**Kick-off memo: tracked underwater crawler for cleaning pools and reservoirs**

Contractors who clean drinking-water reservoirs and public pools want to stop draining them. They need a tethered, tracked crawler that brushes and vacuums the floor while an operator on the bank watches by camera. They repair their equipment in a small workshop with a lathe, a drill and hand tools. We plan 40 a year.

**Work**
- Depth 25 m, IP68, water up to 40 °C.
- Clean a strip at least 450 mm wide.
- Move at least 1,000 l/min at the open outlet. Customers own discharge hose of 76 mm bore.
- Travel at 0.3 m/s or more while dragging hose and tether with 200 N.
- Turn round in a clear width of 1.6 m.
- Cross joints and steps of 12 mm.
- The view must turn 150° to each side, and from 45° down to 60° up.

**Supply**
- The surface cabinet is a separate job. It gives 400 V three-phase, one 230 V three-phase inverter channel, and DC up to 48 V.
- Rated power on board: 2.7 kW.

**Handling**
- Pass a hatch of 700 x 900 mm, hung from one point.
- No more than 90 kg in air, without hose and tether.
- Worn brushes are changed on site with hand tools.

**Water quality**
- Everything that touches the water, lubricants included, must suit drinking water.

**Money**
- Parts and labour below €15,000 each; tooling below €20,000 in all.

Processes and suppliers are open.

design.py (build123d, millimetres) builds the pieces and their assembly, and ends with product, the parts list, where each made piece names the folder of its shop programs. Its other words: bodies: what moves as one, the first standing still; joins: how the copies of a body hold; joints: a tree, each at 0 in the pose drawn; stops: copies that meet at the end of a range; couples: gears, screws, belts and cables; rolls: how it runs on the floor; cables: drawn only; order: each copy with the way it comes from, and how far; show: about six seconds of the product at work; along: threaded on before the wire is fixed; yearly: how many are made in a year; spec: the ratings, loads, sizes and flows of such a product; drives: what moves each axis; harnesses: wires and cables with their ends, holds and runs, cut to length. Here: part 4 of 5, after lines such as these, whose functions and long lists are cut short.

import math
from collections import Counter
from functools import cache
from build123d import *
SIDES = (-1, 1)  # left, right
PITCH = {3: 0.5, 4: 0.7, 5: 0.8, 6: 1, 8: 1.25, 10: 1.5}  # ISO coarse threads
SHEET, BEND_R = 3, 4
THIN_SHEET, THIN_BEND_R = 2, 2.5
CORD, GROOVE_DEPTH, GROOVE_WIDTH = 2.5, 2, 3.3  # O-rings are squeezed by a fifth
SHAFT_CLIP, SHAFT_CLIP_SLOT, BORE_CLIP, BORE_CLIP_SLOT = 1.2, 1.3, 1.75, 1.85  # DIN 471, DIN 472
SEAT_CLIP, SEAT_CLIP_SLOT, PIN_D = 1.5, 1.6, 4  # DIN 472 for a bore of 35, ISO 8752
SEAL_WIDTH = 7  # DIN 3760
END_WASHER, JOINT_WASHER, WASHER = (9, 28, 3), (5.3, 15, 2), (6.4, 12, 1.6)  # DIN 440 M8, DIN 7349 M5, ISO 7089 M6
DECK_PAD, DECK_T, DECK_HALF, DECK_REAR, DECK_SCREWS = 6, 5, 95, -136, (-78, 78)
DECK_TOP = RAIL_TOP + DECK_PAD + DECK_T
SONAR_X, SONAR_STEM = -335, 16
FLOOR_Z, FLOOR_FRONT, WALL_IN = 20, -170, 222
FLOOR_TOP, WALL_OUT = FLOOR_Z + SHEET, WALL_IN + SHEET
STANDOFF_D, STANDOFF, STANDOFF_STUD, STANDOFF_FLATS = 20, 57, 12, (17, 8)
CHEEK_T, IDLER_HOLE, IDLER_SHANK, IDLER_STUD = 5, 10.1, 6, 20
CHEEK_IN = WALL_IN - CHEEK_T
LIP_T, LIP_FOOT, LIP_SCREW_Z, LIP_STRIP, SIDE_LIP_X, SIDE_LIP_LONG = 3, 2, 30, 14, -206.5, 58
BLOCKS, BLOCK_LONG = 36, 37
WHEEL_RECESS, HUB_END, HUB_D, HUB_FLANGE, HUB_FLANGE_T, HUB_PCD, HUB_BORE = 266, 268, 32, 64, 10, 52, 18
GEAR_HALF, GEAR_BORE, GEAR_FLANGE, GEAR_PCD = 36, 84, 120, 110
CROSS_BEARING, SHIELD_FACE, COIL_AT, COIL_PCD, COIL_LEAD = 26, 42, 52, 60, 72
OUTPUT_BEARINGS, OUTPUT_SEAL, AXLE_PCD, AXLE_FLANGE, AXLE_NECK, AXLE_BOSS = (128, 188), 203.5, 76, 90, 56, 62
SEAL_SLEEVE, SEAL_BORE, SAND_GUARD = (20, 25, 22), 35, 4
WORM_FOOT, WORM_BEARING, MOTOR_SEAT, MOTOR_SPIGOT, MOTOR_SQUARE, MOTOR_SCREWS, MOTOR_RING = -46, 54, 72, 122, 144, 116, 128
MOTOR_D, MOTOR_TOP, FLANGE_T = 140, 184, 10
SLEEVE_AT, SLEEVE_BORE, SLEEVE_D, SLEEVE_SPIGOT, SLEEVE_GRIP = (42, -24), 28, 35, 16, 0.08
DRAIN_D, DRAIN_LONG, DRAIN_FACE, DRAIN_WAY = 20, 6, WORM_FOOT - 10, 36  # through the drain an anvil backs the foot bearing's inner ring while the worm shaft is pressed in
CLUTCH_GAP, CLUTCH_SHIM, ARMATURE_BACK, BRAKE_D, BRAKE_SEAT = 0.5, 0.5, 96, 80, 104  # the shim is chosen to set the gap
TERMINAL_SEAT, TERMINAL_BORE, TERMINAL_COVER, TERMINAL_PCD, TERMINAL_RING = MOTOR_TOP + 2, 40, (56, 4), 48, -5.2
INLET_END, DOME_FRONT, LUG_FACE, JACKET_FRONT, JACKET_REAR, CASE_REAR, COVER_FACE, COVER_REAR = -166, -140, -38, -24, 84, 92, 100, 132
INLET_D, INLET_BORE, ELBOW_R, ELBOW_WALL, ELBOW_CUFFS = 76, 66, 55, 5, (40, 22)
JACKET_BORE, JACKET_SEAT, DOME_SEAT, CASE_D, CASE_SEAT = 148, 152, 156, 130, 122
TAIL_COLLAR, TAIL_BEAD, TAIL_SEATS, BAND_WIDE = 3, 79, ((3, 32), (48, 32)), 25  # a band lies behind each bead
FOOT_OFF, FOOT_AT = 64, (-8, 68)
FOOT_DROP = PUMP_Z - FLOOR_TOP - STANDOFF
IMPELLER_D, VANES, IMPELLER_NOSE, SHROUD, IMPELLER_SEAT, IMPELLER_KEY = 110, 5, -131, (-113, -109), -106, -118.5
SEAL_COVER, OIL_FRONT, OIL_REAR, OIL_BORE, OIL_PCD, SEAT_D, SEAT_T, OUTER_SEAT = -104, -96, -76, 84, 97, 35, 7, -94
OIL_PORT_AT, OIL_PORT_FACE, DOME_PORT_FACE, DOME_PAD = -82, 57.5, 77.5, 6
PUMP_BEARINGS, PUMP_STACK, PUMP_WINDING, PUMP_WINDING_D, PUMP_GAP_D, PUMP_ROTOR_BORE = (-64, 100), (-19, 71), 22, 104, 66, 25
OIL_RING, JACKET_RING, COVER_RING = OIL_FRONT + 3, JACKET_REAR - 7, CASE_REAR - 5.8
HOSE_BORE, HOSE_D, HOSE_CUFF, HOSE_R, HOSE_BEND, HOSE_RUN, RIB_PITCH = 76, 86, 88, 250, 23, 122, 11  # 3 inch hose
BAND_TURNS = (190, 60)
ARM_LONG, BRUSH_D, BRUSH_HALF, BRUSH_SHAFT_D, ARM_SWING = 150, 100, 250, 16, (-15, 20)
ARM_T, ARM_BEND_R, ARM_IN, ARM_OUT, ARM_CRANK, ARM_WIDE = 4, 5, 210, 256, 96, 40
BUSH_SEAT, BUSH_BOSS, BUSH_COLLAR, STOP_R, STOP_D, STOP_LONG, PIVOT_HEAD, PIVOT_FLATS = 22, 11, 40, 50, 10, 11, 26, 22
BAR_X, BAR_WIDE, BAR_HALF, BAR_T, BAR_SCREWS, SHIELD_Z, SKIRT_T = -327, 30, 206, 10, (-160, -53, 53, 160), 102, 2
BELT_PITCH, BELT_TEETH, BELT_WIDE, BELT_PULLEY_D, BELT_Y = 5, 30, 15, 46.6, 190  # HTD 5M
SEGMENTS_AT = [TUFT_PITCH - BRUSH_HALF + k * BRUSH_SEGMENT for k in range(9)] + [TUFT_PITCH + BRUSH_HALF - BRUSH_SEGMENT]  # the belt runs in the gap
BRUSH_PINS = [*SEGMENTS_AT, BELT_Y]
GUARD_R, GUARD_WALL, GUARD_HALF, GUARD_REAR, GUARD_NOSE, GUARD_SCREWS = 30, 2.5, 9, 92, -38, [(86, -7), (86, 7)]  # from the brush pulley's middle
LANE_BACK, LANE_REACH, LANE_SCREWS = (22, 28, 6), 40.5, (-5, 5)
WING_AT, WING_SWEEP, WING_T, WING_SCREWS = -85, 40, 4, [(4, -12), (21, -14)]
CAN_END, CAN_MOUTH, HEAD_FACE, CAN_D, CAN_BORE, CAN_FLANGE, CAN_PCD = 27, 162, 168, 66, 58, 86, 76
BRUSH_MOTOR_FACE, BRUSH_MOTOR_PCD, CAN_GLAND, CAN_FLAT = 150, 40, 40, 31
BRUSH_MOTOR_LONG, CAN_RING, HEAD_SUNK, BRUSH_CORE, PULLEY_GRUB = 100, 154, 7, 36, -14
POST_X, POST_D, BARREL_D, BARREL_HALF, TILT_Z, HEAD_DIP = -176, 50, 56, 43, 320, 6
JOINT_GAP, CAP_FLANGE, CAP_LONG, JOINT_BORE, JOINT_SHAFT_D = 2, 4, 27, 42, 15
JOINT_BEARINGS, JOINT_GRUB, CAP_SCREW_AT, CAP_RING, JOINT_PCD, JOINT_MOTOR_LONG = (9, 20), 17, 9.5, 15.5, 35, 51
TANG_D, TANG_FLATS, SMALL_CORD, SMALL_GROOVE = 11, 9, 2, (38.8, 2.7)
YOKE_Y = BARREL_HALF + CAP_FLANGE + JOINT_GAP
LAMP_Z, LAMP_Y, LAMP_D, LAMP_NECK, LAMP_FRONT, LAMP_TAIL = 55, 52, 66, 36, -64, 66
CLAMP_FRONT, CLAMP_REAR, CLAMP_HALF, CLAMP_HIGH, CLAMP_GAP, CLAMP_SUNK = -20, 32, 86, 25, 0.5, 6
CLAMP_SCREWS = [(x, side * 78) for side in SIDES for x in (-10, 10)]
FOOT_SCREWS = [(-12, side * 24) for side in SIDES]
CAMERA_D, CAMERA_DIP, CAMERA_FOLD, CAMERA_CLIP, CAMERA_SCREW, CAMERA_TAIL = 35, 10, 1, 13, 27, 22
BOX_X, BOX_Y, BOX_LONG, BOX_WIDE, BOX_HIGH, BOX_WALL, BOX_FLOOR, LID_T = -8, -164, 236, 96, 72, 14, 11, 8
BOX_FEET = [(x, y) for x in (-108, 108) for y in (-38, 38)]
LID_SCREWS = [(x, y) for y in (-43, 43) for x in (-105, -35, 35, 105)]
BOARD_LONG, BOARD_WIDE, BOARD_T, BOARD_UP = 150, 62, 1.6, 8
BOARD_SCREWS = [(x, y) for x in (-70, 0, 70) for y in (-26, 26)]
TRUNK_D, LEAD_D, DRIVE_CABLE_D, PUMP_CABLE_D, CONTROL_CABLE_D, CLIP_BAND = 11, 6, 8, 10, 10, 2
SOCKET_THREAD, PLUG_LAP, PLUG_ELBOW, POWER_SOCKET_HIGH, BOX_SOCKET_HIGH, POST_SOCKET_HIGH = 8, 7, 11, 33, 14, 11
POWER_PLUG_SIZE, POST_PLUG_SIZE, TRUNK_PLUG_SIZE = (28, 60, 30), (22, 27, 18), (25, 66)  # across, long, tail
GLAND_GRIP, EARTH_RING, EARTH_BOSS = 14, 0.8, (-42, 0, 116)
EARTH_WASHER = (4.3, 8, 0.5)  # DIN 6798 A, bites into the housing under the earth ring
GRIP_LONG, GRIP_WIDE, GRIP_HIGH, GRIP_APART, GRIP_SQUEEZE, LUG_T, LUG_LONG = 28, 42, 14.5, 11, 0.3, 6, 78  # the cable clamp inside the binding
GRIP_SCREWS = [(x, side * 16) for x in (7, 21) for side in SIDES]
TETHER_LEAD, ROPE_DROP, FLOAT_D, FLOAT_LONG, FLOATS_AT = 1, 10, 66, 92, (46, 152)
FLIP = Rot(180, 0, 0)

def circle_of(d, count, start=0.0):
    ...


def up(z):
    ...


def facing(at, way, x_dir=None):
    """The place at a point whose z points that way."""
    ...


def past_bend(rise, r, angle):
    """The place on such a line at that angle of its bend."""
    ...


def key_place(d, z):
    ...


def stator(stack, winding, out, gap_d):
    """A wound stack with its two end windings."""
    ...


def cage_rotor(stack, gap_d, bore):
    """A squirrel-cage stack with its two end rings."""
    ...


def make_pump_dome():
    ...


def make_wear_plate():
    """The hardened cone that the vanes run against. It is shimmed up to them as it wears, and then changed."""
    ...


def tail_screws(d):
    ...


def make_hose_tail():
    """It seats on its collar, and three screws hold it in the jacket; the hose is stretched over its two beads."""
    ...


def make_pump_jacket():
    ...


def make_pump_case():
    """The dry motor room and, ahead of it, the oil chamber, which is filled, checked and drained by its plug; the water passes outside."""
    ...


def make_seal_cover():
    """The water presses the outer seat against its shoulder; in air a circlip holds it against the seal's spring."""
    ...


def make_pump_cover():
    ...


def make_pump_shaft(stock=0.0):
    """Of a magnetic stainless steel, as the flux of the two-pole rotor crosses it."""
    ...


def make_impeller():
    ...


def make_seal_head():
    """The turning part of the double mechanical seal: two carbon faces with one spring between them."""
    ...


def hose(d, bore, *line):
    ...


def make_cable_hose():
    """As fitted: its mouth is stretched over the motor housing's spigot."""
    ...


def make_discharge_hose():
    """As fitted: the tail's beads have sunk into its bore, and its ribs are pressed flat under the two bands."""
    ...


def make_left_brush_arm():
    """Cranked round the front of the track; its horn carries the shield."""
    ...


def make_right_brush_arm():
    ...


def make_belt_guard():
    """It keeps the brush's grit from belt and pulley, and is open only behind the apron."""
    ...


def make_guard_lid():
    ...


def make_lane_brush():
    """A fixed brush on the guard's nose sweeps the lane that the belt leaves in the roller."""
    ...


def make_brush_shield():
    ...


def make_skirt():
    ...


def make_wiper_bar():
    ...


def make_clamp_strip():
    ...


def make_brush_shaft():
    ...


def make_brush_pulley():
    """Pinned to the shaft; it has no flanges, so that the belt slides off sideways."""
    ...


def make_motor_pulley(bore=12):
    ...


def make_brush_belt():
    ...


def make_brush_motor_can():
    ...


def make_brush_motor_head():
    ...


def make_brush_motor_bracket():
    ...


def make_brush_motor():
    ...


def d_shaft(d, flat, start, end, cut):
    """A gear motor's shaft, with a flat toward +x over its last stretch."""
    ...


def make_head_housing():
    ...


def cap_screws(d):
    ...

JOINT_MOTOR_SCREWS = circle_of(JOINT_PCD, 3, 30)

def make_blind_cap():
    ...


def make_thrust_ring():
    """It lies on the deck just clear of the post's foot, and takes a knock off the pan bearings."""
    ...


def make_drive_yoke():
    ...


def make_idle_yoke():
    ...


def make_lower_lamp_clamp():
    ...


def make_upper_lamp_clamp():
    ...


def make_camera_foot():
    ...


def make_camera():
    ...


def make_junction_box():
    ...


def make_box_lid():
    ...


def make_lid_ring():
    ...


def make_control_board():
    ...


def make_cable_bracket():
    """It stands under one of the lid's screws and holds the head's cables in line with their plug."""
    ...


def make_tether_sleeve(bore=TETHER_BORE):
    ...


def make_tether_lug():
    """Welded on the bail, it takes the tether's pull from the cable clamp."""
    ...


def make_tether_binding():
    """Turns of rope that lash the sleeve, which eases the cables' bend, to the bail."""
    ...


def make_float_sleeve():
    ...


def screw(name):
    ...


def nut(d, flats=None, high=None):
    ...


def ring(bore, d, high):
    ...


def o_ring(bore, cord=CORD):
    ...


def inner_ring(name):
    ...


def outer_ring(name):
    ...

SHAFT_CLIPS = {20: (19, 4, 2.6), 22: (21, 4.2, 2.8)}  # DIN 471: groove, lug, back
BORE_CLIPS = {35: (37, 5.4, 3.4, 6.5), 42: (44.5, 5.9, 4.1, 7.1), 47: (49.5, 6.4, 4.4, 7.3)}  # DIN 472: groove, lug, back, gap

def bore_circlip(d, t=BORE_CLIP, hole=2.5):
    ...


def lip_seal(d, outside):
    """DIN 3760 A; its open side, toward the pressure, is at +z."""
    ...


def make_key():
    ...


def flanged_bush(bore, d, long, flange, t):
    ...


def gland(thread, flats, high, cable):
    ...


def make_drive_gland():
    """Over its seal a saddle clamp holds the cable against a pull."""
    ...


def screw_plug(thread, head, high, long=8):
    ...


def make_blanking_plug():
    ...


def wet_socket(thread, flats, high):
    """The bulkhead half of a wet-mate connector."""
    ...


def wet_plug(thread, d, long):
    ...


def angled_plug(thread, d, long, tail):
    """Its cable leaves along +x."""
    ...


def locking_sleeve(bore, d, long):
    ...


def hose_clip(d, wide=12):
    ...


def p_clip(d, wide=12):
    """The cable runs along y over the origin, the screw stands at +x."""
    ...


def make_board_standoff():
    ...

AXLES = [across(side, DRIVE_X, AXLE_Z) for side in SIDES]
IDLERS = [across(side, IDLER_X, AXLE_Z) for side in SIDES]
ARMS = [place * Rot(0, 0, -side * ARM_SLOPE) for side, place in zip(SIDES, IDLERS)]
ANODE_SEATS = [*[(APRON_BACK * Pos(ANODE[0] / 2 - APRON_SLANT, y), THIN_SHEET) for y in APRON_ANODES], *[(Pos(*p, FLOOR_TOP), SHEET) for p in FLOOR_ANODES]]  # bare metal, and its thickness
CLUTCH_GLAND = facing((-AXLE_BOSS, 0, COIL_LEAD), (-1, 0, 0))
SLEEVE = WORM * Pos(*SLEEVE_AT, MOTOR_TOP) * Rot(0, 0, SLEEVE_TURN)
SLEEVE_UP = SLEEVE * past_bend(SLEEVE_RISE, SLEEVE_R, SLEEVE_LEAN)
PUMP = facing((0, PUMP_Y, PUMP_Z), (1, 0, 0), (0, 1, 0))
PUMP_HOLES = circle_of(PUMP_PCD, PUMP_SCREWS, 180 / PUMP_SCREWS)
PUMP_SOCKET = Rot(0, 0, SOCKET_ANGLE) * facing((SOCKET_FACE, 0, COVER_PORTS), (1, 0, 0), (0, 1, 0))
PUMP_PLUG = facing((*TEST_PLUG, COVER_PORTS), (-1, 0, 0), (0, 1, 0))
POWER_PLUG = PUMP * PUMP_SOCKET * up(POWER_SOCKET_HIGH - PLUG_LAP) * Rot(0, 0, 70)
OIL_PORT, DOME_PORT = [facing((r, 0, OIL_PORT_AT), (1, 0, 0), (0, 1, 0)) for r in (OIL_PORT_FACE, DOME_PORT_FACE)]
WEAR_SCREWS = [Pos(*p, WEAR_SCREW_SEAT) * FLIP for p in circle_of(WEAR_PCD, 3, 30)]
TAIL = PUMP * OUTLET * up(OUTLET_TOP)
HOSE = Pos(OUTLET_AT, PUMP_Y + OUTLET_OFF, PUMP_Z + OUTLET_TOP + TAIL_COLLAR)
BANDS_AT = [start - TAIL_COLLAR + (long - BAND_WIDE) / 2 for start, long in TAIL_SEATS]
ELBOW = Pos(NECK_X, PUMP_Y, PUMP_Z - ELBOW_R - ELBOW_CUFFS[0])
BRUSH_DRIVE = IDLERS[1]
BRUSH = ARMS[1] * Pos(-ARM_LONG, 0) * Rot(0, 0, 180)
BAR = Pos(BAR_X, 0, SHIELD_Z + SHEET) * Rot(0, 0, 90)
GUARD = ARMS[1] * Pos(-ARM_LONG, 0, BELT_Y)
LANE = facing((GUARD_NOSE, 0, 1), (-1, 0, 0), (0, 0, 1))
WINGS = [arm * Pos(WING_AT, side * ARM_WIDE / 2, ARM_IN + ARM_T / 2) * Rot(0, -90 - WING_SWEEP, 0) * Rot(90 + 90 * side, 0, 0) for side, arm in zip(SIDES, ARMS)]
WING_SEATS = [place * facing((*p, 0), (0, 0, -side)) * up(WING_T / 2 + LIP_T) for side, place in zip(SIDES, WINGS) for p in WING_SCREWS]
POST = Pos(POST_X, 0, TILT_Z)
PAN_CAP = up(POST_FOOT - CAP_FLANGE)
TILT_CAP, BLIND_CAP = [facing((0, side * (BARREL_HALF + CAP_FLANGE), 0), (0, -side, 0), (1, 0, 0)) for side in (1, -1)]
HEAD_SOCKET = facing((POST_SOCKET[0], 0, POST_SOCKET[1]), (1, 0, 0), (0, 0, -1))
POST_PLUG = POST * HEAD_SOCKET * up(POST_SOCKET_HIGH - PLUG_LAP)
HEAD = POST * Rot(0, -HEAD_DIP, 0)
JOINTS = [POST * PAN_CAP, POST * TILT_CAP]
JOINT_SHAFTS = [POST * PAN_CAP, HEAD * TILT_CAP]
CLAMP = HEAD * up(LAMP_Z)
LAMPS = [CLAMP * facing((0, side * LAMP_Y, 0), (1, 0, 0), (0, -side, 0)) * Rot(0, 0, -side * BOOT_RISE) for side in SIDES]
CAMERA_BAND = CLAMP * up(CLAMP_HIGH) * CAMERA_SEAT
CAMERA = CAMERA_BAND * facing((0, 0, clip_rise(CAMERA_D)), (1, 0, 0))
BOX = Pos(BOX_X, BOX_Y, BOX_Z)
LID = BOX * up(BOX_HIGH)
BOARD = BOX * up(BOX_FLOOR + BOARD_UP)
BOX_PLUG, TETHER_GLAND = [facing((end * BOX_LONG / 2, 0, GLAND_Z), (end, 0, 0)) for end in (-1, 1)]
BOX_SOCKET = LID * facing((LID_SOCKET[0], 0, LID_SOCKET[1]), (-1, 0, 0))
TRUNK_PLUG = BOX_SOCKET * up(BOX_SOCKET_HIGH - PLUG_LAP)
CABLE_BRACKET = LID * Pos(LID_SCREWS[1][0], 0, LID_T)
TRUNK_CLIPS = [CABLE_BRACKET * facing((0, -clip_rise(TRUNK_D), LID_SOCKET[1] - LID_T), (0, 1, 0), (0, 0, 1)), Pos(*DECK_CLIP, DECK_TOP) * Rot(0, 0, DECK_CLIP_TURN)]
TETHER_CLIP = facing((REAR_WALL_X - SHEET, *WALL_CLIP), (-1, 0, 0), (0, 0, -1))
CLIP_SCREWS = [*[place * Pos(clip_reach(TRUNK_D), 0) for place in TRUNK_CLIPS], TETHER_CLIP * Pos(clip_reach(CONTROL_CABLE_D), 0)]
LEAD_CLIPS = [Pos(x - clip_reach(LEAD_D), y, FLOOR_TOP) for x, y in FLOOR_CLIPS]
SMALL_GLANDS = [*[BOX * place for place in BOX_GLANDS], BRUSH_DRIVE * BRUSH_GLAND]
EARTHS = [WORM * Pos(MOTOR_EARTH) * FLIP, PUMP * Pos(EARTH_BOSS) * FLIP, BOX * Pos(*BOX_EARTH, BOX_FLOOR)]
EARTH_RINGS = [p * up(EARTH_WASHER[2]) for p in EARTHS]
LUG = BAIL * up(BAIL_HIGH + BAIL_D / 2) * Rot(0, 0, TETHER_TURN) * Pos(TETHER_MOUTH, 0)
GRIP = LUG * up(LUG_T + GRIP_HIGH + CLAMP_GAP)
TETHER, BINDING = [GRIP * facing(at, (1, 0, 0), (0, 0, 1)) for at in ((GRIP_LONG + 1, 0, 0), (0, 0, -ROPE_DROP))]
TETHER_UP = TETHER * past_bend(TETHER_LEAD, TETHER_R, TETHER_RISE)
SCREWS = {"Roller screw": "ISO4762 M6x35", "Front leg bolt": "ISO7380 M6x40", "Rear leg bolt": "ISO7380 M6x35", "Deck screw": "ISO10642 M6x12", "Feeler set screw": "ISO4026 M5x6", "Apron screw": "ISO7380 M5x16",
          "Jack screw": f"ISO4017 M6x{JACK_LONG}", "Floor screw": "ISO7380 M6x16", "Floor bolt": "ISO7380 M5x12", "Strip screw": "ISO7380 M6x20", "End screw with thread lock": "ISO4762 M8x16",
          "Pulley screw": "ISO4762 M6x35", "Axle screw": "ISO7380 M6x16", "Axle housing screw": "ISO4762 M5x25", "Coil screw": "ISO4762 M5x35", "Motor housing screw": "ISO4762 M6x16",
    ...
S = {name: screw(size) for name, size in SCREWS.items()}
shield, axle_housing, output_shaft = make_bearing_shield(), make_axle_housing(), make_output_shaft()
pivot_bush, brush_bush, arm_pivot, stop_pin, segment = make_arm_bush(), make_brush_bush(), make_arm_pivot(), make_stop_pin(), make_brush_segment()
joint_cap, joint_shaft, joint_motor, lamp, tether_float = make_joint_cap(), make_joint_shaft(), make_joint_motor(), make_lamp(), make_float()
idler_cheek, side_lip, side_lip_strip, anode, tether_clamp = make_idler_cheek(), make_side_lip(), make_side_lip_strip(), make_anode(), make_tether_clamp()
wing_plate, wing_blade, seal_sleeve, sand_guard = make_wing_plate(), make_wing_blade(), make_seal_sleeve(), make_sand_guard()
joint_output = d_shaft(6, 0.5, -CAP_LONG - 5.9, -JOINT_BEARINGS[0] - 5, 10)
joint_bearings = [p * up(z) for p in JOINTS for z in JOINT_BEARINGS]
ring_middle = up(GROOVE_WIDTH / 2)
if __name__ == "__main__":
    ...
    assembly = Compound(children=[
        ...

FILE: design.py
        *[p * Pos(*q, SHIELD_FACE + FLANGE_T) * S["Axle housing screw"] for p in AXLES for q in circle_of(GEAR_PCD, 4, 45)],  # Axle housing screw
        *[p * Pos(*q, WALL_OUT) * S["Axle screw"] for p in AXLES for q in circle_of(AXLE_PCD, 4, 45)],  # Axle screw
        *[p * output_shaft for p in AXLES],  # Output shaft
        *[p * up(OUTPUT_BEARINGS[1] + 12) * seal_sleeve for p in AXLES],  # Seal sleeve
        *[p * up(OUTPUT_SEAL + k * SEAL_WIDTH) * lip_seal(SEAL_SLEEVE[1], SEAL_BORE) for p in AXLES for k in (0, 1)],  # Output seal
        *[p * up(WALL_IN - SAND_GUARD - 0.5) * sand_guard for p in AXLES],  # Sand guard
        *[p * CLUTCH_GLAND * gland(16, 18, 21, LEAD_D) for p in AXLES],  # Clutch gland
        SLEEVE * up(SLEEVE_SPIGOT) * make_drive_gland(),  # Drive gland-1
        SLEEVE * make_cable_hose(),  # Cable hose-1
        SLEEVE * up(2) * Rot(0, 0, 180) * hose_clip(SLEEVE_D),  # Cable hose clip-1
        SLEEVE_UP * up(1) * make_float_sleeve(),  # Blue float sleeve-1

        PUMP * make_pump_dome(),  # Pump dome-1
        PUMP * make_wear_plate(),  # Wear plate-1
        *[PUMP * p * S["Wear plate screw"] for p in WEAR_SCREWS],  # Wear plate screw
        PUMP * DOME_PORT * screw_plug(20, 24, 3, DOME_PAD),  # Dome plug-1
        PUMP * OIL_PORT * screw_plug(10, 14, 3),  # Oil plug-1
        PUMP * make_pump_jacket(),  # Pump jacket-1
        PUMP * make_pump_case(),  # Pump case-1

        PUMP * make_pump_cover(),  # Pump cover-1
        PUMP * make_seal_cover(),  # Seal cover-1
        *[PUMP * Pos(*p, LUG_FACE) * FLIP * S["Dome screw"] for p in PUMP_HOLES],  # Dome screw
        *[PUMP * Pos(*p, COVER_FACE) * S["Pump cover screw"] for p in PUMP_HOLES],  # Pump cover screw
        *[PUMP * Pos(*p, SEAL_COVER) * FLIP * S["Seal cover screw"] for p in circle_of(OIL_PCD, 4, 45)],  # Seal cover screw
        PUMP * up(JACKET_RING) * ring_middle * o_ring(JACKET_SEAT - 2 * GROOVE_DEPTH),  # Jacket O-ring-1
        PUMP * up(COVER_RING) * ring_middle * o_ring(CASE_SEAT - 2 * GROOVE_DEPTH),  # Pump cover O-ring-1
        PUMP * up(OIL_RING) * ring_middle * o_ring(OIL_BORE - 2 * GROOVE_DEPTH),  # Seal cover O-ring-1
        PUMP * stator(PUMP_STACK, PUMP_WINDING, PUMP_WINDING_D, PUMP_GAP_D),  # Pump stator-1
        PUMP * cage_rotor(PUMP_STACK, PUMP_GAP_D, PUMP_ROTOR_BORE),  # Pump rotor-1
        PUMP * make_pump_shaft(),  # Pump shaft-1
        PUMP * up(PUMP_BEARINGS[1]) * inner_ring("6203"),  # Pump bearing inner-1
        PUMP * up(PUMP_BEARINGS[1]) * outer_ring("6203"),  # Pump bearing outer-1
        *[PUMP * up(z) * ring(21, SEAT_D + 0.08, SEAT_T) for z in (OIL_REAR, OUTER_SEAT - SEAT_T)],  # Seal seat
        PUMP * up(OUTER_SEAT - SEAT_T - SEAT_CLIP) * bore_circlip(SEAT_D, SEAT_CLIP),  # Seat bore circlip-1
        PUMP * make_seal_head(),  # Mechanical seal-1
        PUMP * make_impeller(),  # Impeller-1
        PUMP * key_place(HUB_BORE, IMPELLER_KEY) * make_key(),  # Impeller key-1
        PUMP * PUMP_PLUG * make_blanking_plug(),  # Pump test plug-1
        PUMP * PUMP_SOCKET * wet_socket(20, 24, POWER_SOCKET_HIGH),  # Pump socket-1
        POWER_PLUG * angled_plug(20, *POWER_PLUG_SIZE),  # Pump plug-1
        POWER_PLUG * locking_sleeve(POWER_PLUG_SIZE[0], 44, 38),  # Pump plug sleeve-1
        ELBOW * hose(INLET_D + 2 * ELBOW_WALL, INLET_D, ELBOW_CUFFS[0], ELBOW_R, 90, ELBOW_CUFFS[1]),  # Suction elbow-1
        *[ELBOW * p * Rot(0, 0, -90) * hose_clip(INLET_D + 2 * ELBOW_WALL) for p in (up(6), past_bend(ELBOW_CUFFS[0], ELBOW_R, 90) * up(6))],  # Elbow clip
        TAIL * make_hose_tail(),  # Hose tail-1
        *[TAIL * p * S["Tail screw"] for p in tail_screws(HOSE_D + 0.1)],  # Tail screw
        HOSE * make_discharge_hose(),  # Discharge hose-1
        *[HOSE * up(z) * Rot(0, 0, turn) * hose_clip(HOSE_D, BAND_WIDE) for z, turn in zip(BANDS_AT, BAND_TURNS)],  # Discharge hose clip

        ARMS[0] * up(ARM_IN) * make_left_brush_arm(),  # Left brush arm-1
        ARMS[1] * up(ARM_IN) * make_right_brush_arm(),  # Right brush arm-1
        *[p * up(ARM_IN) * pivot_bush for p in ARMS],  # Arm bush
        *[p * Pos(-ARM_LONG, 0, ARM_OUT) * brush_bush for p in ARMS],  # Brush bush
        *[p * wing_plate for p in WINGS],  # Wing plate
        *[p * up(-side * (WING_T + LIP_T) / 2) * wing_blade for side, p in zip(SIDES, WINGS)],  # Wing blade
        *[p * ring(*JOINT_WASHER) for p in WING_SEATS],  # Wing washer
        *[p * up(JOINT_WASHER[2]) * S["Wing screw"] for p in WING_SEATS],  # Wing screw
        *[p * up(CHEEK_IN) * arm_pivot for p in IDLERS],  # Arm pivot
        *[p * Pos(-STOP_R, 0, CHEEK_IN) * stop_pin for p in ARMS],  # Stop pin
        *[p * Pos(-STOP_R, 0, WALL_OUT) * S["Stop screw"] for p in ARMS],  # Stop screw
        Pos() * make_brush_shield(),  # Brush shield-1
        BAR * make_skirt(),  # Skirt-1
        BAR * up(SKIRT_T) * make_wiper_bar(),  # Wiper bar-1
        BAR * up(SKIRT_T + BAR_T) * make_clamp_strip(),  # Clamp strip-1
        *[BAR * Pos(x, 0, SKIRT_T + BAR_T + SHEET) * S["Bar screw"] for x in BAR_SCREWS],  # Bar screw
        *[BAR * Pos(x, 0, -SHEET) * FLIP * nut(5) for x in BAR_SCREWS],  # Bar nut
        BRUSH * make_brush_shaft(),  # Brush shaft-1
        *[BRUSH * up(z) * segment for z in SEGMENTS_AT],  # Brush segment
        *[BRUSH * facing((-BRUSH_CORE / 2, 0, z), (1, 0, 0)) * ring(2.4, PIN_D, BRUSH_CORE) for z in BRUSH_PINS],  # Brush pin
        BRUSH * up(BELT_Y) * make_brush_pulley(),  # Brush pulley-1
        ARMS[1] * up(BELT_Y) * make_motor_pulley(),  # Motor pulley-1
        ARMS[1] * facing((11, 0, BELT_Y + PULLEY_GRUB), (1, 0, 0)) * S["Pulley set screw"],  # Pulley set screw-1
        GUARD * Pos(ARM_LONG / 2, 0) * make_brush_belt(),  # Brush belt-1
        GUARD * make_belt_guard(),  # Belt guard-1
        GUARD * up(-GUARD_HALF - THIN_SHEET) * make_guard_lid(),  # Guard lid-1
        *[GUARD * Pos(*p, -GUARD_HALF - THIN_SHEET) * FLIP * S["Guard screw"] for p in GUARD_SCREWS],  # Guard screw
        GUARD * LANE * make_lane_brush(),  # Lane brush-1
        *[GUARD * LANE * Pos(x, 0, LANE_BACK[2]) * screw("ISO7380 M4x16") for x in LANE_SCREWS],  # Lane brush screw
        BRUSH_DRIVE * make_brush_motor_can(),  # Brush motor can-1
        BRUSH_DRIVE * make_brush_motor_head(),  # Brush motor head-1
        BRUSH_DRIVE * up(CAN_RING) * ring_middle * o_ring(CAN_BORE - 2 * GROOVE_DEPTH),  # Can O-ring-1
        *[BRUSH_DRIVE * up(HEAD_FACE - k * SEAL_WIDTH) * lip_seal(12, 22) for k in (2, 1)],  # Brush motor seal
        BRUSH_DRIVE * up(BRUSH_MOTOR_FACE) * make_brush_motor(),  # Brush motor-1
        ARMS[1] * d_shaft(12, 1, BRUSH_MOTOR_FACE - 11.9, BELT_Y + 6, 24),  # Brush motor shaft-1
        *[BRUSH_DRIVE * Pos(*p, HEAD_FACE - HEAD_SUNK) * ring(5.7, 10, 1) for p in circle_of(BRUSH_MOTOR_PCD, 4, 45)],  # Bonded washer
        *[BRUSH_DRIVE * Pos(*p, HEAD_FACE - HEAD_SUNK + 1) * S["Brush motor screw"] for p in circle_of(BRUSH_MOTOR_PCD, 4, 45)],  # Brush motor screw
        Pos() * make_brush_motor_bracket(),  # Brush motor bracket-1
        *[BRUSH_DRIVE * Pos(*p, HEAD_FACE + SHEET) * S["Can screw"] for p in circle_of(CAN_PCD, 4, 45)],  # Can screw

        Pos(POST_X, 0, DECK_TOP) * make_thrust_ring(),  # Thrust ring-1
        POST * make_head_housing(),  # Head housing-1
        *[p * joint_cap for p in JOINTS],  # Joint cap
        POST * BLIND_CAP * make_blind_cap(),  # Blind cap-1
        *[POST * p * up(CAP_RING + SMALL_GROOVE[1] / 2) * o_ring(SMALL_GROOVE[0], SMALL_CORD) for p in (PAN_CAP, TILT_CAP, BLIND_CAP)],  # Cap O-ring
        *[POST * PAN_CAP * p * S["Pan cap screw"] for p in cap_screws(POST_D)],  # Pan cap screw
        *[POST * cap * p * S["Barrel cap screw"] for cap in (TILT_CAP, BLIND_CAP) for p in cap_screws(BARREL_D)],  # Barrel cap screw
        *[p * up(SEAL_WIDTH) * FLIP * lip_seal(JOINT_SHAFT_D, 26) for p in JOINTS],  # Joint seal
        *[p * inner_ring("6802") for p in joint_bearings],  # Joint bearing inner
        *[p * outer_ring("6802") for p in joint_bearings],  # Joint bearing outer
        *[p * joint_shaft for p in JOINT_SHAFTS],  # Joint shaft
        *[p * joint_motor for p in JOINTS],  # Joint motor
        *[p * FLIP * joint_output for p in JOINT_SHAFTS],  # Joint motor shaft
        *[p * Pos(*q, CAP_LONG + 3) * S["Joint motor screw"] for p in JOINTS for q in JOINT_MOTOR_SCREWS],  # Joint motor screw
        *[p * facing((7.5, 0, JOINT_GRUB), (1, 0, 0)) * S["Joint set screw"] for p in JOINT_SHAFTS],  # Joint set screw
        *[p * FLIP * up(JOINT_GAP + t) * ring(*JOINT_WASHER) for p, t in zip(JOINT_SHAFTS, (DECK_T, SHEET))],  # Joint washer
        *[p * FLIP * up(JOINT_GAP + t + JOINT_WASHER[2]) * S["Joint screw with thread lock"] for p, t in zip(JOINT_SHAFTS, (DECK_T, SHEET))],  # Joint screw with thread lock
        POST * HEAD_SOCKET * wet_socket(12, 17, POST_SOCKET_HIGH),  # Post socket-1
        POST_PLUG * angled_plug(12, *POST_PLUG_SIZE),  # Post plug-1
        HEAD * make_drive_yoke(),  # Drive yoke-1
        HEAD * Rot(0, 0, 180) * make_idle_yoke(),  # Idle yoke-1
        HEAD * facing((0, -YOKE_Y, 0), (0, 1, 0)) * flanged_bush(10, 12, 7, 18, 1),  # Yoke bush-1
        CLAMP * make_lower_lamp_clamp(),  # Lower lamp clamp-1
        CLAMP * make_upper_lamp_clamp(),  # Upper lamp clamp-1
        *[CLAMP * Pos(*p, CLAMP_HIGH - CLAMP_SUNK) * S["Clamp screw"] for p in CLAMP_SCREWS],  # Clamp screw
        *[CLAMP * Pos(*p, -CLAMP_HIGH - SHEET) * FLIP * nut(5) for p in CLAMP_SCREWS],  # Clamp nut
        *[p * lamp for p in LAMPS],  # Lamp
        *[p * up(LAMP_FRONT) * ring(0, 60, 4) for p in LAMPS],  # Lamp window
        CLAMP * up(CLAMP_HIGH) * make_camera_foot(),  # Camera foot-1
        *[CLAMP * Pos(*p, CLAMP_HIGH + SHEET) * S["Foot screw"] for p in FOOT_SCREWS],  # Foot screw
        CAMERA_BAND * Rot(0, 0, -90) * p_clip(CAMERA_D, 15),  # Camera band-1
        CAMERA_BAND * Pos(0, -CAMERA_SCREW, CLIP_BAND) * S["Band screw"],  # Band screw-1
        CAMERA_BAND * Pos(0, -CAMERA_SCREW, -SHEET) * FLIP * nut(5),  # Band nut-1
        CAMERA * make_camera(),  # Camera-1
        CAMERA * up(-80) * ring(0, 28, 3),  # Camera window-1

        BOX * make_junction_box(),  # Junction box-1
        LID * make_box_lid(),  # Box lid-1
        LID * up(-GROOVE_DEPTH / 2) * make_lid_ring(),  # Lid O-ring-1
        *[LID * Pos(*p, LID_T + THIN_SHEET * (p == LID_SCREWS[1])) * S["Lid screw"] for p in LID_SCREWS],  # Lid screw
        BOARD * make_control_board(),  # Control board-1
        *[BOX * Pos(*p, BOX_FLOOR) * make_board_standoff() for p in BOARD_SCREWS],  # Board standoff
        *[BOARD * Pos(*p, BOARD_T) * S["Board screw"] for p in BOARD_SCREWS],  # Board screw
        *[p * gland(12, 14, 19, LEAD_D) for p in SMALL_GLANDS],  # Lead gland
        BOX * TETHER_GLAND * gland(20, 22, 23, CONTROL_CABLE_D),  # Tether gland-1
        BOX_SOCKET * wet_socket(20, 24, BOX_SOCKET_HIGH),  # Box socket-1
        TRUNK_PLUG * wet_plug(20, *TRUNK_PLUG_SIZE),  # Box plug-1
        TRUNK_PLUG * locking_sleeve(TRUNK_PLUG_SIZE[0], 32, 52),  # Box plug sleeve-1
        CABLE_BRACKET * make_cable_bracket(),  # Cable bracket-1
        *[p * p_clip(TRUNK_D) for p in TRUNK_CLIPS],  # Trunk clip
        TETHER_CLIP * p_clip(CONTROL_CABLE_D),  # Tether clip-1
        *[p * up(CLIP_BAND) * S["Clip screw"] for p in CLIP_SCREWS[::2]],  # Clip screw
        CLIP_SCREWS[1] * up(CLIP_BAND) * S["Deck clip screw"],  # Deck clip screw-1
        *[p * up(-t) * FLIP * nut(5) for p, t in zip(CLIP_SCREWS[::2], (THIN_SHEET, SHEET))],  # Clip nut
        *[p * p_clip(LEAD_D) for p in LEAD_CLIPS],  # Lead clip
        *[p * ring(*EARTH_WASHER) for p in EARTHS],  # Earth lock washer
        *[p * up(EARTH_RING) * S["Earth screw"] for p in EARTH_RINGS],  # Earth screw

        LUG * make_tether_lug(),  # Tether lug-1
        *[GRIP * p * tether_clamp for p in (Pos(), FLIP)],  # Tether clamp
        *[GRIP * Pos(*p, CLAMP_GAP + GRIP_HIGH) * S["Tether clamp screw"] for p in GRIP_SCREWS],  # Tether clamp screw
        TETHER * make_tether_sleeve(),  # Tether sleeve-1
        BINDING * make_tether_binding(),  # Tether binding-1
        *[TETHER_UP * up(z) * tether_float for z in FLOATS_AT],  # Tether float
    ])


# ---------------------------------------------------------------- product
STAINLESS, SHAFT_STEEL, CASTING, ALUMINIUM, ACETAL, EPDM = "stainless steel 316", "alloy steel 42CrMo4", "aluminium A356", "aluminium 6061-T6", "acetal (POM)", "rubber EPDM"
HARD_STAINLESS, NYLON = "stainless steel 420", "PA12"
BRIGHT, YELLOW, BLACK_PAINT, ANODISED = "stainless steel", "#e3c414 paint", "#17181a paint", "#17181a anodised"
BLACK, WHITE, RED = "black plastic", "#f0eee4 plastic", "#d8431c plastic"
MADE = [
    (STAINLESS, BRIGHT, "Chassis, Suction box, Suction neck, Jack block, Standoff, Side rail, Roller cheek, Front tube, Rear tube, Front leg, Rear leg, Gusset, Handle, Bail, Sonar plate, Deck pad, Camera deck, "
     "Front spacer, Rear spacer, Roller sleeve, Feeler block, Feeler rod, Side plate, Pulley hub, Idler axle, Output shaft, Impeller, Left brush arm, Right brush arm, Arm pivot, Stop pin, Brush shield, "
     "Clamp strip, Brush shaft, Brush motor bracket, Joint shaft, Camera foot, Cable bracket, Idler cheek, Strainer, Rear lip strip, Side lip strip, Wing plate, Guard lid, Tether lug"),
    (HARD_STAINLESS, BRIGHT, "Pump shaft, Wear plate"),
    (STAINLESS, YELLOW, "Apron"),
    (STAINLESS, BLACK_PAINT, "Drive yoke, Idle yoke"),
    (CASTING, YELLOW, "Gear housing, Motor housing, Axle housing, Pump dome, Pump jacket, Pump case, Pump cover, Box lid"),
    (CASTING, BLACK_PAINT, "Head housing"),
    (ALUMINIUM, YELLOW, "Brush motor can, Junction box, Terminal cover"),
    (ALUMINIUM, ANODISED, "Bearing shield, Seal cover, Brush motor head, Joint cap, Blind cap, Hose tail"),
    (SHAFT_STEEL, "steel", "Worm shaft, Cross shaft"),
    (ACETAL, WHITE, "Corner roller, Arm bush, Brush bush, Lower lamp clamp, Upper lamp clamp"),
    (ACETAL, BLACK, "Drive pulley, Idler, Thrust ring, Sand guard, Tether clamp"),
    ("HDPE", "#c9d0cf plastic", "Rubbing strip"),
    ("HDPE", BLACK, "Slide rail, Wiper bar"),
    (NYLON, BLACK, "Belt guard"),
    (EPDM, "black rubber", "Skirt, Rear lip, Side lip, Wing blade"),
    ("FR4", "green plastic", "Control board")]


def thread(male, d, start, end, pitch=None):
    return {"male": male, "d": d, "pitch": pitch or PITCH[d], "from": list(start), "to": list(end)}


def stud(d, pitch, long):
    return [thread(True, d, (0, 0, 0), (0, 0, -long), pitch)]


def bought(name, material, finish, grams=None, **more):
    return {"bought": name, "material": material, "finish": finish, **({"grams": grams} if grams else {}), **more}


def rubber(name, grams=None, compound="NBR", **more):
    return bought(name, f"rubber {compound}", "black rubber", grams, **more)


def steel(name, grams=None, **more):
    return bought(name, "steel", "steel", grams, **more)


def stainless(name, grams=None, **more):
    return bought(name, STAINLESS, BRIGHT, grams, **more)


DRIVE_MOTOR = "frameless induction motor 120 x 55, 8 poles, 230 V three-phase 200 W, 750 rpm, 2.5 N m, with thermal switch"
PUMP_MOTOR = "frameless induction motor 120 x 90, 2 poles, 400 V three-phase 2300 W, 3000 rpm, 7.3 N m, class F, with thermal switch"
CLUTCH = "electromagnetic tooth clutch with spring-applied brake, 42 V 25 W, 40 N m, brake 30 N m, bore 20"
BRUSH_MOTOR = "planetary gear motor 52 mm, 48 V 100 W, 20:1, 150 rpm, 5 N m, with suppression"
JOINT_MOTOR = "self-locking gear motor 32 x 51, strain wave size 8 100:1 behind spur gears 15:1, 24 V 4 W, 3.3 rpm, 3 N m, with absolute magnetic encoder and suppression"
WORM_SET = "worm gear set DIN 3976, centres 50, module 2.5, 29:2, hardened and ground worm, throated CuSn12Ni wheel, 60 N m"  # it runs in food-grade fluid grease
TRACK = "polyurethane timing belt T20, 20 mm pitch, 50 wide, endless, 1380 long, 69 teeth, aramid cords, guide rib 13 x 8, with 36 welded-on cleats"
SHAFT_SEAL = "double mechanical seal 20 mm, carbon on silicon carbide, nbr"
LAMP = "underwater LED lamp 24 V 20 W, 100 m"
CAMERA_UNIT = "underwater colour camera 24 V 2 W, 100 m"
SONAR = "echo sounder 24 V 1 W, RS-485, 300 m, M16 x 1.5 stem with nut"
O_RINGS = {"Motor housing O-ring": MOTOR_RING, "Shield O-ring": GEAR_BORE - 2 * GROOVE_DEPTH, "Jacket O-ring": JACKET_SEAT - 2 * GROOVE_DEPTH, "Pump cover O-ring": CASE_SEAT - 2 * GROOVE_DEPTH,
           "Seal cover O-ring": OIL_BORE - 2 * GROOVE_DEPTH, "Can O-ring": CAN_BORE - 2 * GROOVE_DEPTH}
# the worm's foot bearing is open: it runs in the gear's fluid grease, which drains through it; the others are sealed on both sides and greased for life
BALL_BEARINGS = {"Worm": "6201", "Motor": "6204", "Axle": "6004", "Pump": "6203", "Joint": "6802"}

PIECES = {
    **{name: {"folder": name.lower().replace(" ", "_"), "material": material, "finish": finish} for material, finish, names in MADE for name in names.split(", ")},
    **{name: stainless(size) for name, size in SCREWS.items()},
    **{f"{name} nut": stainless(f"ISO7040 M{d}") for name, d in (("Apron", 5), ("Standoff", 6), ("Floor", 5), ("Leg", 6), ("Roller", 6), ("Clip", 5), ("Bar", 5), ("Clamp", 5), ("Band", 5),
                                                                ("Rear lip", 5), ("Anode", 6))},
    **{f"{name} bearing {part}": {"bought": f"BEARING {size}"} for name, size in BALL_BEARINGS.items() for part in ("inner", "outer")},
    **{name: rubber(f"ORING {bore}x{CORD}") for name, bore in O_RINGS.items()},
    "Cap O-ring": rubber(f"ORING {SMALL_GROOVE[0]}x{SMALL_CORD}"),
    "Terminal cover O-ring": rubber(f"ORING {TERMINAL_BORE - 1.6 * SMALL_CORD}x{SMALL_CORD}"),
    "Lid O-ring": rubber("O-ring 170 x 2.5, nbr 70"),
    "Bonded washer": stainless("bonded sealing washer M5, A4 with nbr"),
    **{f"{name} washer": stainless("ISO7089 M6") for name in ("Pulley", "Strip", "Leg")},
    "Jack nut": stainless("ISO4035 M6"),
    "End washer": stainless("washer DIN 440 M8, A4"),
    **{f"{name} washer": stainless("washer DIN 7349 M5, A4") for name in ("Joint", "Wing")},
    "Earth lock washer": stainless("serrated lock washer DIN 6798 A M4, A4"),
    **{name: stainless("parallel key DIN6885 A 6 x 6 x 20, A4") for name in ("Cross shaft key", "Output key", "Impeller key")},
    **{f"{name} circlip": bought(f"shaft circlip DIN 471 {d} x {SHAFT_CLIP}, groove {SHAFT_CLIPS[d][0]} x {SHAFT_CLIP_SLOT}, 1.4122", "stainless spring steel", BRIGHT, flexible=True)
       for name, d in (("Shaft", 20), ("Wheel", 22))},
    **{f"{name} bore circlip": bought(f"bore circlip DIN 472 {d} x {BORE_CLIP}, groove {BORE_CLIPS[d][0]} x {BORE_CLIP_SLOT}", "spring steel", "blackened steel", flexible=True)
       for name, d in (("Motor", 47), ("Axle", 42))},
    "Seat bore circlip": bought(f"bore circlip DIN 472 {SEAT_D} x {SEAT_CLIP}, groove {BORE_CLIPS[SEAT_D][0]} x {SEAT_CLIP_SLOT}, 1.4122", "stainless spring steel", BRIGHT, flexible=True),
    "Brush pin": stainless("spring pin ISO 8752 4 x 36, A4"),
    "Worm pin": steel("spring pin ISO 8752 4 x 20"),
    "Worm": steel(WORM_SET), "Worm wheel": bought(WORM_SET, "phosphor bronze", "bronze"),
    "Anode": bought("magnesium block anode 60 x 30 x 15 with steel insert, for fresh water", "magnesium", "zinc steel", 45),
    "Seal sleeve": bought("shaft sleeve 20 x 25 x 22, alumina, ground", "ceramic", WHITE, 15),
    "Output seal": rubber("rotary shaft seal 25 x 35 x 7, type A, nbr, pressure lip for 5 bar, stainless spring", 10),
    "Brush motor seal": rubber("rotary shaft seal 12 x 22 x 7, type A, nbr, pressure lip for 5 bar, stainless spring", 4),
    "Joint seal": rubber("rotary shaft seal 15 x 26 x 7, type A, nbr, pressure lip for 5 bar, stainless spring", 6),
    "Idler bush": bought("flanged plain bush 20 x 23 x 16.5, flange 30, plastic", "plastic", "grey plastic", 3),
    "Yoke bush": bought("flanged plain bush 10 x 12 x 7, flange 18, plastic", "plastic", BLACK, 1),
    "Track belt": bought(TRACK, "TPU", "black rubber", flexible=True), "Tread block": bought(TRACK, "TPU", "#ebe6d6 plastic"),
    "Brush belt": rubber("timing belt HTD 5M, 15 wide, endless, 450 long, 90 teeth", compound="EPDM", flexible=True),
    "Brush pulley": bought("timing pulley HTD 5M, 30 teeth, 17 wide, no flanges, bore 16, cross-drilled 4, hard anodised", ALUMINIUM, ANODISED),
    "Motor pulley": bought("timing pulley HTD 5M, 30 teeth, 15 mm belt, bore 12, hard anodised", ALUMINIUM, ANODISED, threads=[thread(False, 5, (17, 0, PULLEY_GRUB), (6, 0, PULLEY_GRUB))]),
    "Lane brush": bought("strip brush 22 long in a flanged holder, nylon bristles 20 free", "nylon bristles", "#a39b7c plastic", 8),
    "Lane brush screw": stainless("thread-forming screw for plastics 4 x 16, A4", threads=stud(4, -1.46, 16)),
    "Brush segment": bought("roller brush segment 100 x 47.5, bore 16, nylon bristles", "nylon bristles", "#a39b7c plastic", 80),
    "Drive stator": steel(DRIVE_MOTOR, 3900), "Drive rotor": steel(DRIVE_MOTOR, 1800),
    "Pump stator": steel(PUMP_MOTOR, 7200), "Pump rotor": steel(PUMP_MOTOR, 1900),
    "Clutch coil": steel(CLUTCH, 620, threads=[thread(False, 5, (x, -y, COIL_AT), (x, -y, COIL_AT + 11)) for x, y in circle_of(COIL_PCD, 3)]),
    "Clutch rotor": steel(CLUTCH, 390), "Clutch armature": steel(CLUTCH, 520), "Clutch brake ring": steel(CLUTCH, 195),
    "Clutch shim": steel(f"shim washer 20 x 26 x {CLUTCH_SHIM}"),
    "Hub spacer": steel("support washer DIN 988 20 x 28 x 2"),
    "Brush motor": steel(BRUSH_MOTOR, 1200, threads=[thread(False, 5, (*p, 0), (*p, -10)) for p in circle_of(BRUSH_MOTOR_PCD, 4, 45)]), "Brush motor shaft": stainless(BRUSH_MOTOR, 55),
    "Joint motor": steel(JOINT_MOTOR, 180), "Joint motor shaft": steel(JOINT_MOTOR, 4),
    "Mechanical seal": stainless(SHAFT_SEAL, 45), "Seal seat": bought(SHAFT_SEAL, "ceramic", "dark grey plastic", 13),
    "Lamp": bought(LAMP, ALUMINIUM, ANODISED, 430), "Lamp window": bought(LAMP, "glass", "#fff4fb plastic", 28),
    "Camera": bought(CAMERA_UNIT, ALUMINIUM, ANODISED, 170), "Camera window": bought(CAMERA_UNIT, "glass", "clear", 5),
    "Sonar": bought(SONAR, ALUMINIUM, ANODISED, 130, threads=stud(SONAR_STEM, 1.5, 26)),
    "Sonar nut": bought("knurled nut M16 x 1.5, acetal", ACETAL, BLACK, threads=[thread(False, SONAR_STEM, (0, 0, 0), (0, 0, 14), 1.5)]),
    "Feeler sleeve": rubber("rubber hose 7.5 x 12, 70 long", compound="EPDM"),
    "Suction elbow": rubber("hose elbow 90 degrees, bore 76, wire-reinforced", compound="EPDM"),
    "Discharge hose": bought("spiral hose, bore 76, soft PVC", "soft PVC", "#8fb8a8 plastic"),
    "Cable hose": bought("hose 28 x 35, soft PVC", "soft PVC", "#a9bd9a plastic"),
    "Blue float sleeve": bought("closed-cell foam tube 34 x 48", "foam", "#3f8fd0 plastic"),
    "Tether sleeve": rubber("rubber hose 22 x 30", compound="EPDM"),
    "Tether binding": bought("braided polyester cord 14 mm", "cord", "black rubber"),
    "Tether float": bought("cable float 66 x 92, closed-cell foam", "foam", "#e3c414 plastic"),
    "Elbow clip": stainless("worm-drive hose clip DIN 3017 70 to 90, A4"),
    "Discharge hose clip": stainless("hinge-bolt hose clip 85 to 91, band 25, A4"),
    "Cable hose clip": stainless("worm-drive hose clip DIN 3017 25 to 40, A4"),
    **{name: stainless(f"P-clip {d} mm, rubber-lined, A4") for name, d in (("Camera band", CAMERA_D), ("Trunk clip", TRUNK_D), ("Tether clip", CONTROL_CABLE_D), ("Lead clip", LEAD_D))},
    "Lead gland": stainless("cable gland M12 x 1.5, cable 3 to 6.5 mm, IP68 to 5 bar", threads=stud(12, 1.5, 6)),
    "Clutch gland": stainless("cable gland M16 x 1.5, cable 5 to 9 mm, IP68 to 5 bar", threads=stud(16, 1.5, 6)),
    "Drive gland": stainless("cable gland M16 x 1.5 with strain-relief clamp, cable 5 to 9 mm, IP68 to 5 bar", threads=stud(16, 1.5, 6)),
    "Tether gland": stainless("cable gland M20 x 1.5, cable 8 to 13 mm, IP68 to 5 bar", threads=stud(20, 1.5, 6)),
    **{f"{name} plug": stainless("screw plug DIN908 M10x1 with seal, A4", threads=stud(10, 1, 8)) for name in ("Test", "Oil")},
    "Dome plug": stainless("blanking plug M20 x 1.5 with seal, A4", threads=stud(20, 1.5, DOME_PAD)),
    "Drain plug": stainless("blanking plug M20 x 1.5 with seal, A4", threads=stud(DRAIN_D, 1.5, DRAIN_LONG)),
    "Pump test plug": bought("blanking plug M16 x 1.5 with seal, IP68", "PA6", BLACK, threads=stud(16, 1.5, 10)),
    "Pump socket": stainless("wet-mate bulkhead socket M20 x 1.5, 6 contacts, 600 V 10 A", 95, threads=stud(20, 1.5, SOCKET_THREAD)),
    "Box socket": stainless("wet-mate bulkhead socket M20 x 1.5, 16 contacts, 300 V 5 A", 60, threads=stud(20, 1.5, SOCKET_THREAD)),
    "Post socket": stainless("wet-mate bulkhead socket M12 x 1.5, 8 contacts, 300 V 3 A, with leads", 18, threads=stud(12, 1.5, SOCKET_THREAD)),
    **{name: bought(kind, "plastic", finish) for kind, names in (("wet-mate angled plug, 6 contacts, with locking sleeve", ("Pump plug", "Pump plug sleeve")),
                                                                 ("wet-mate plug, 16 contacts, with locking sleeve", ("Box plug", "Box plug sleeve")),
                                                                 ("wet-mate angled plug, 8 contacts", ("Post plug",))) for name, finish in zip(names, (BLACK, RED))},
    "Board standoff": bought("hexagon spacer M3 x 8 with stud, brass", "brass", "brass", threads=[*stud(3, 0.5, 6), thread(False, 3, (0, 0, BOARD_UP), (0, 0, BOARD_UP - 7))])}
PIECES["Idler axle"]["threads"] = [thread(True, 10, (0, 0, -IDLER_SHANK - 3), (0, 0, -IDLER_STUD))]
PIECES["Arm pivot"]["threads"] = [thread(False, 10, (0, 0, -2), (0, 0, ARM_IN - CHEEK_IN - 5))]
PIECES["Standoff"]["threads"] = [thread(True, 6, (0, 0, -2), (0, 0, -STANDOFF_STUD)), thread(False, 6, (0, 0, STANDOFF), (0, 0, STANDOFF - 16))]
PIECES["Pump jacket"]["threads"] = [thread(False, 6, (side * FOOT_OFF, -FOOT_DROP, z), (side * FOOT_OFF, 14 - FOOT_DROP, z)) for side in SIDES for z in FOOT_AT]
PIECES["Junction box"]["threads"] = [thread(False, 6, (*p, 0), (*p, 14)) for p in BOX_FEET]


def each(name, first, last=None):
    """Copies first to last of a piece; with one number, the first so many."""
    return [f"{name}-{k}" for k in (range(first, last + 1) if last else range(1, first + 1))]

def copy_of(k, names):
    return [f"{name}-{k}" for name in names.split(", ")]


def of_side(k, name, count):
    """The k-th set of count copies."""
    return each(name, (k - 1) * count + 1, k * count)


def bearing(name, k):
    return copy_of(k, f"{name} bearing inner, {name} bearing outer")


def put(copies, way=None, travel=40, **more):
    return {"put": [copies] if isinstance(copies, str) else copies, **({"from": [round(v, 4) for v in way], "travel": travel} if way else {}), **more}


def group(name, *steps):
    return {"group": name, "steps": list(steps)}


def axis_of(place):
    return tuple(place.z_axis.direction)


def hinge(name, at, axis, on="frame", **more):
    return {"name": name, "type": "hinge", "on": on, "moves": name, "at": list(at), "axis": list(axis), **more}


ABOVE, BELOW, AHEAD, BEHIND, LEFT, RIGHT = (0, 0, 1), (0, 0, -1), (-1, 0, 0), (1, 0, 0), (0, -1, 0), (0, 1, 0)
HANDS = ((1, "left", LEFT, RIGHT), (2, "right", RIGHT, LEFT))  # number of the copy, name, outward, inward
CORNERS = ("front left roller", "rear left roller", "front right roller", "rear right roller")

BODIES = {
    "frame": ["Chassis-1"],
    **{f"{hand} track": [*copy_of(k, "Drive pulley, Pulley hub, Output shaft, Seal sleeve, Clutch armature, Clutch shim, End washer, End screw with thread lock"), *of_side(k, "Pulley screw", 4),
                         *of_side(k, "Pulley washer", 4), *of_side(k, "Output key", 2), *of_side(k, "Axle bearing inner", 3)[1:], *copy_of(2 * k, "Shaft circlip, Hub spacer")] for k, hand, *_ in HANDS},
    **{f"{hand} idler": [f"Idler-{k}", *of_side(k, "Idler bush", 2)] for k, hand, *_ in HANDS},
    "cross shaft": [*copy_of(1, "Cross shaft, Worm wheel, Wheel circlip, Axle bearing inner, Shaft circlip, Hub spacer"), *each("Cross shaft key", 3), *each("Clutch rotor", 2), "Axle bearing inner-4",
                    *copy_of(3, "Shaft circlip, Hub spacer")],
    "drive rotor": [*copy_of(1, "Worm shaft, Worm, Worm pin, Drive rotor, Worm bearing inner, Motor bearing inner"), "Shaft circlip-5"],
    "impeller": [*copy_of(1, "Pump shaft, Pump rotor, Pump bearing inner, Mechanical seal, Impeller, Impeller key"), "Motor bearing inner-2", "Shaft circlip-6", *copy_of(7, "End washer, End screw with thread lock")],
    "brush arm": [*copy_of(1, "Left brush arm, Right brush arm, Brush shield, Skirt, Wiper bar, Clamp strip, Brush belt, Belt guard, Guard lid, Lane brush"),
                  *[copy for k in (1, 2) for copy in copy_of(k, "Arm bush, Brush bush, Wing plate, Wing blade, Guard screw, Lane brush screw")],
                  *[copy for k in range(1, 5) for copy in copy_of(k, "Bar screw, Bar nut, Wing washer, Wing screw")]],
    "brush": [*copy_of(1, "Brush shaft, Brush pulley"), *each("Brush segment", len(SEGMENTS_AT)), *each("Brush pin", len(BRUSH_PINS)), *each("End washer", 5, 6), *each("End screw with thread lock", 5, 6)],
    "brush motor": ["Brush motor shaft-1", "Motor pulley-1", "Pulley set screw-1"],
    "pan": [*copy_of(1, "Head housing, Blind cap, Post socket, Post plug"), *each("Joint cap", 2), *each("Cap O-ring", 3), *each("Pan cap screw", 3), *each("Barrel cap screw", 6), *each("Joint seal", 2),
            *each("Joint bearing outer", 4), *each("Joint motor", 2), *each("Joint motor screw", 6)],
    "tilt": [*copy_of(2, "Joint shaft, Joint motor shaft, Joint set screw, Joint washer, Joint screw with thread lock"), *each("Joint bearing inner", 3, 4), *each("Clamp screw", 4), *each("Clamp nut", 4), *each("Lamp", 2), *each("Lamp window", 2),
             *each("Foot screw", 2), *copy_of(1, "Drive yoke, Idle yoke, Yoke bush, Lower lamp clamp, Upper lamp clamp, Camera foot, Camera band, Band screw, Band nut, Camera, Camera window")],
    **{name: [f"Corner roller-{k}"] for k, name in enumerate(CORNERS, 1)}}

WELDS = {"Chassis-1": ["Suction box-1", *each("Idler cheek", 2), *each("Jack block", 2)], "Suction box-1": ["Suction neck-1", *each("Idler cheek", 2)], "Handle-1": ["Sonar plate-1"], "Bail-1": ["Tether lug-1"],
         "Brush shield-1": ["Left brush arm-1", "Right brush arm-1"], "Left brush arm-1": ["Wing plate-1"], "Right brush arm-1": ["Wing plate-2"],
         "Front tube-1": [*each("Side rail", 2), *each("Front leg", 2), *each("Gusset", 2), "Handle-1", "Deck pad-1", "Feeler block-1"], "Front leg-1": ["Gusset-1"], "Front leg-2": ["Gusset-2"],
         "Rear tube-1": [*each("Side rail", 2), *each("Rear leg", 2), "Roller cheek-4", "Roller cheek-8", "Bail-1"], **{f"Side rail-{k}": of_side(k, "Roller cheek", 4) for k in (1, 2)}}
PRESSED = {"Motor housing-1": ["Drive stator-1", "Cable hose-1"], "Suction elbow-1": ["Suction neck-1", "Pump dome-1"], "Hose tail-1": ["Discharge hose-1"],
           "Worm shaft-1": ["Worm pin-1", "Drive rotor-1", "Worm bearing inner-1", "Motor bearing inner-1"],
           "Pump case-1": ["Pump stator-1", "Seal seat-1"], "Seal cover-1": ["Seal seat-2"], "Pump shaft-1": ["Pump rotor-1", "Pump bearing inner-1", "Motor bearing inner-2", "Mechanical seal-1"],
           "Cross shaft-1": ["Axle bearing inner-1", "Axle bearing inner-4"], **{f"Output shaft-{k}": of_side(k, "Axle bearing inner", 3)[1:] for k in (1, 2)},
           "Left brush arm-1": copy_of(1, "Arm bush, Brush bush"), "Right brush arm-1": copy_of(2, "Arm bush, Brush bush"), "Brush shaft-1": each("Brush pin", len(BRUSH_PINS)), "Idle yoke-1": ["Yoke bush-1"],
           "Feeler rod-1": ["Feeler sleeve-1"], "Tether sleeve-1": each("Tether float", 2), "Cable hose-1": ["Blue float sleeve-1"],
           **{f"{name} socket-1": [f"{name} plug-1"] for name in ("Pump", "Box", "Post")},
           **{f"{seat}-{k}": of_side(k, name, 2) for k in (1, 2) for seat, name in (("Idler", "Idler bush"), ("Joint shaft", "Joint bearing inner"))},
           **{f"Joint cap-{k}": [f"Joint seal-{k}", *of_side(k, "Joint bearing outer", 2)] for k in (1, 2)},
           **{f"Axle housing-{k}": [*copy_of(k, "Clutch brake ring, Sand guard"), *of_side(k, "Output seal", 2)] for k in (1, 2)},
           "Brush motor head-1": each("Brush motor seal", 2)}
CLAMPED = {"Suction elbow-1": each("Elbow clip", 2), "Discharge hose-1": each("Discharge hose clip", 2), "Cable hose-1": ["Cable hose clip-1"], "Camera-1": ["Camera band-1"]}
GLUED = {f"Output shaft-{k}": [f"Seal sleeve-{k}"] for k in (1, 2)}
JOINS = [*[[copy, seat, how] for how, table in (("weld", WELDS), ("press", PRESSED), ("clamp", CLAMPED), ("glue", GLUED)) for seat, copies in table.items() for copy in copies],
         ["Tether binding-1", "Bail-1", "tie"], ["Tether binding-1", "Tether sleeve-1", "tie"]]


def earth_steps(k, way, travel):
    return [put(copy, way, travel) for copy in copy_of(k, "Earth lock washer, Earth screw")]


def clutch_steps(k, hand, out, inward):
    return [group(f"{hand} shield", put(f"Bearing shield-{k}"), put(f"Shield O-ring-{2 * k - 1}", inward), put(f"Shield O-ring-{2 * k}", out), put(f"Clutch coil-{k}", out), put(of_side(k, "Coil screw", 3), inward)),
            put(f"@{hand} shield", out, 80), put(f"Clutch rotor-{k}", out, 60), put(f"Shaft circlip-{2 * k - 1}", out),
            group(f"{hand} housing", put(f"Axle housing-{k}"), put(f"Clutch brake ring-{k}", inward, 100)),
            group(f"{hand} axle", put(f"Output shaft-{k}"), put(bearing("Axle", 3 * k - 1), inward, 70), put(bearing("Axle", 3 * k), out, 100), put(f"Seal sleeve-{k}", out, 80), put(f"Clutch shim-{k}", inward, 60),
                  put(f"Hub spacer-{2 * k}", inward, 60), put(f"Output key-{2 * k - 1}", BEHIND), put(f"@{hand} housing", out, 240),
                  *[put(copy, inward, 100) for copy in copy_of(k, "Axle bore circlip, Clutch armature")], put(f"Shaft circlip-{2 * k}", inward, 60),
                  *[put(copy, out, 70) for copy in (*of_side(k, "Output seal", 2), f"Sand guard-{k}")]),
            put(f"@{hand} axle", out, 60), put(of_side(k, "Axle housing screw", 4), out), put(f"Clutch gland-{k}", AHEAD)]


def wing_steps(k):
    way = axis_of(WING_SEATS[2 * k - 1])
    return [put(f"Wing plate-{k}", BELOW), put(f"Wing blade-{k}", way), put(of_side(k, "Wing washer", 2), way), put(of_side(k, "Wing screw", 2), way)]


def joint_steps(k, name, out, inward):
    return group(name, put(f"Joint motor-{k}"), put(f"Joint motor shaft-{k}", out),
                 group(f"{name} shaft", put(f"Joint shaft-{k}"), put(bearing("Joint", 2 * k - 1), out), put(bearing("Joint", 2 * k), inward)), put(f"@{name} shaft", out),
                 put(f"Joint set screw-{k}", JOINT_SHAFTS[k - 1].x_axis.direction), put(f"Joint cap-{k}", out), put(of_side(k, "Joint motor screw", 3), inward, 60), put(f"Joint seal-{k}", out),
                 put(f"Cap O-ring-{k}", inward, 70))


def track_steps(k, hand, out, inward):
    return [group(f"{hand} idler", put(f"Idler-{k}"), put(f"Idler bush-{2 * k - 1}", inward), put(f"Idler bush-{2 * k}", out)),
            group(f"{hand} pulley", put(f"Pulley hub-{k}"), put(f"Drive pulley-{k}", out, 50), put(of_side(k, "Pulley washer", 4), out), put(of_side(k, "Pulley screw", 4), out, 60)),
            group(f"{hand} track", put([f"Track belt-{k}", *of_side(k, "Tread block", BLOCKS)]), *[put(inside, out, 60) for inside in (f"@{hand} idler", f"@{hand} pulley", f"Slide rail-{k}")]),
            put(f"Output key-{2 * k}", BEHIND, 80), put(f"@{hand} track", out, 70), put([f"End washer-{k}", f"End washer-{k + 2}"], out), put([f"End screw with thread lock-{k}", f"End screw with thread lock-{k + 2}"], out),
            put(f"Side plate-{k}", out), put(f"Rubbing strip-{k}", out), put(of_side(k, "Strip washer", 4), out), put(of_side(k, "Strip screw", 4), out)]


ORDER = [
    put("Chassis-1"), put("Idler cheek-1", RIGHT), put("Idler cheek-2", LEFT), put("Suction box-1", AHEAD, 130), put("Suction neck-1", ABOVE), put(each("Jack block", 2), ABOVE),
    put("Rear lip-1", BELOW), put("Rear lip strip-1", BELOW), put(each("Rear lip screw", 5), AHEAD, 130), put(each("Rear lip nut", 5), path=[[15, 0, 0], [0, 0, 170]]),
    *[step for k, _, _, inward in HANDS for step in (put(f"Side lip-{k}", BELOW), put(f"Side lip strip-{k}", BELOW), put(of_side(k, "Side lip screw", 2), path=[[0, 20 * inward[1], 0], [0, 0, -50]]))],
    put("Apron-1", ABOVE), put("Strainer-1", BELOW), put(each("Apron screw", 4), BELOW), put(each("Apron nut", 4), path=[[0, 0, 15], [16, 0, 0], [0, 0, 150]]),
    *[put(f"{name}-{k}", axis_of(place * turn), 180) for k, (place, _) in enumerate(ANODE_SEATS, 1) for name, turn in (("Anode", Pos()), ("Anode screw", FLIP), ("Anode nut", Pos()))],
    *[step for k, _, out, inward in HANDS for step in (put(of_side(k, "Standoff", 4), out), put(of_side(k, "Standoff nut", 4), path=[[0, 30 * inward[1], 0], [0, 0, 150]]))],
    put(each("Lead clip", 2), ABOVE, 170), put(each("Floor bolt", 2), BELOW), put(each("Floor nut", 3, 4), ABOVE, 170),
    put("Tether clip-1", AHEAD), put("Clip screw-2", AHEAD), put("Clip nut-2", BEHIND),
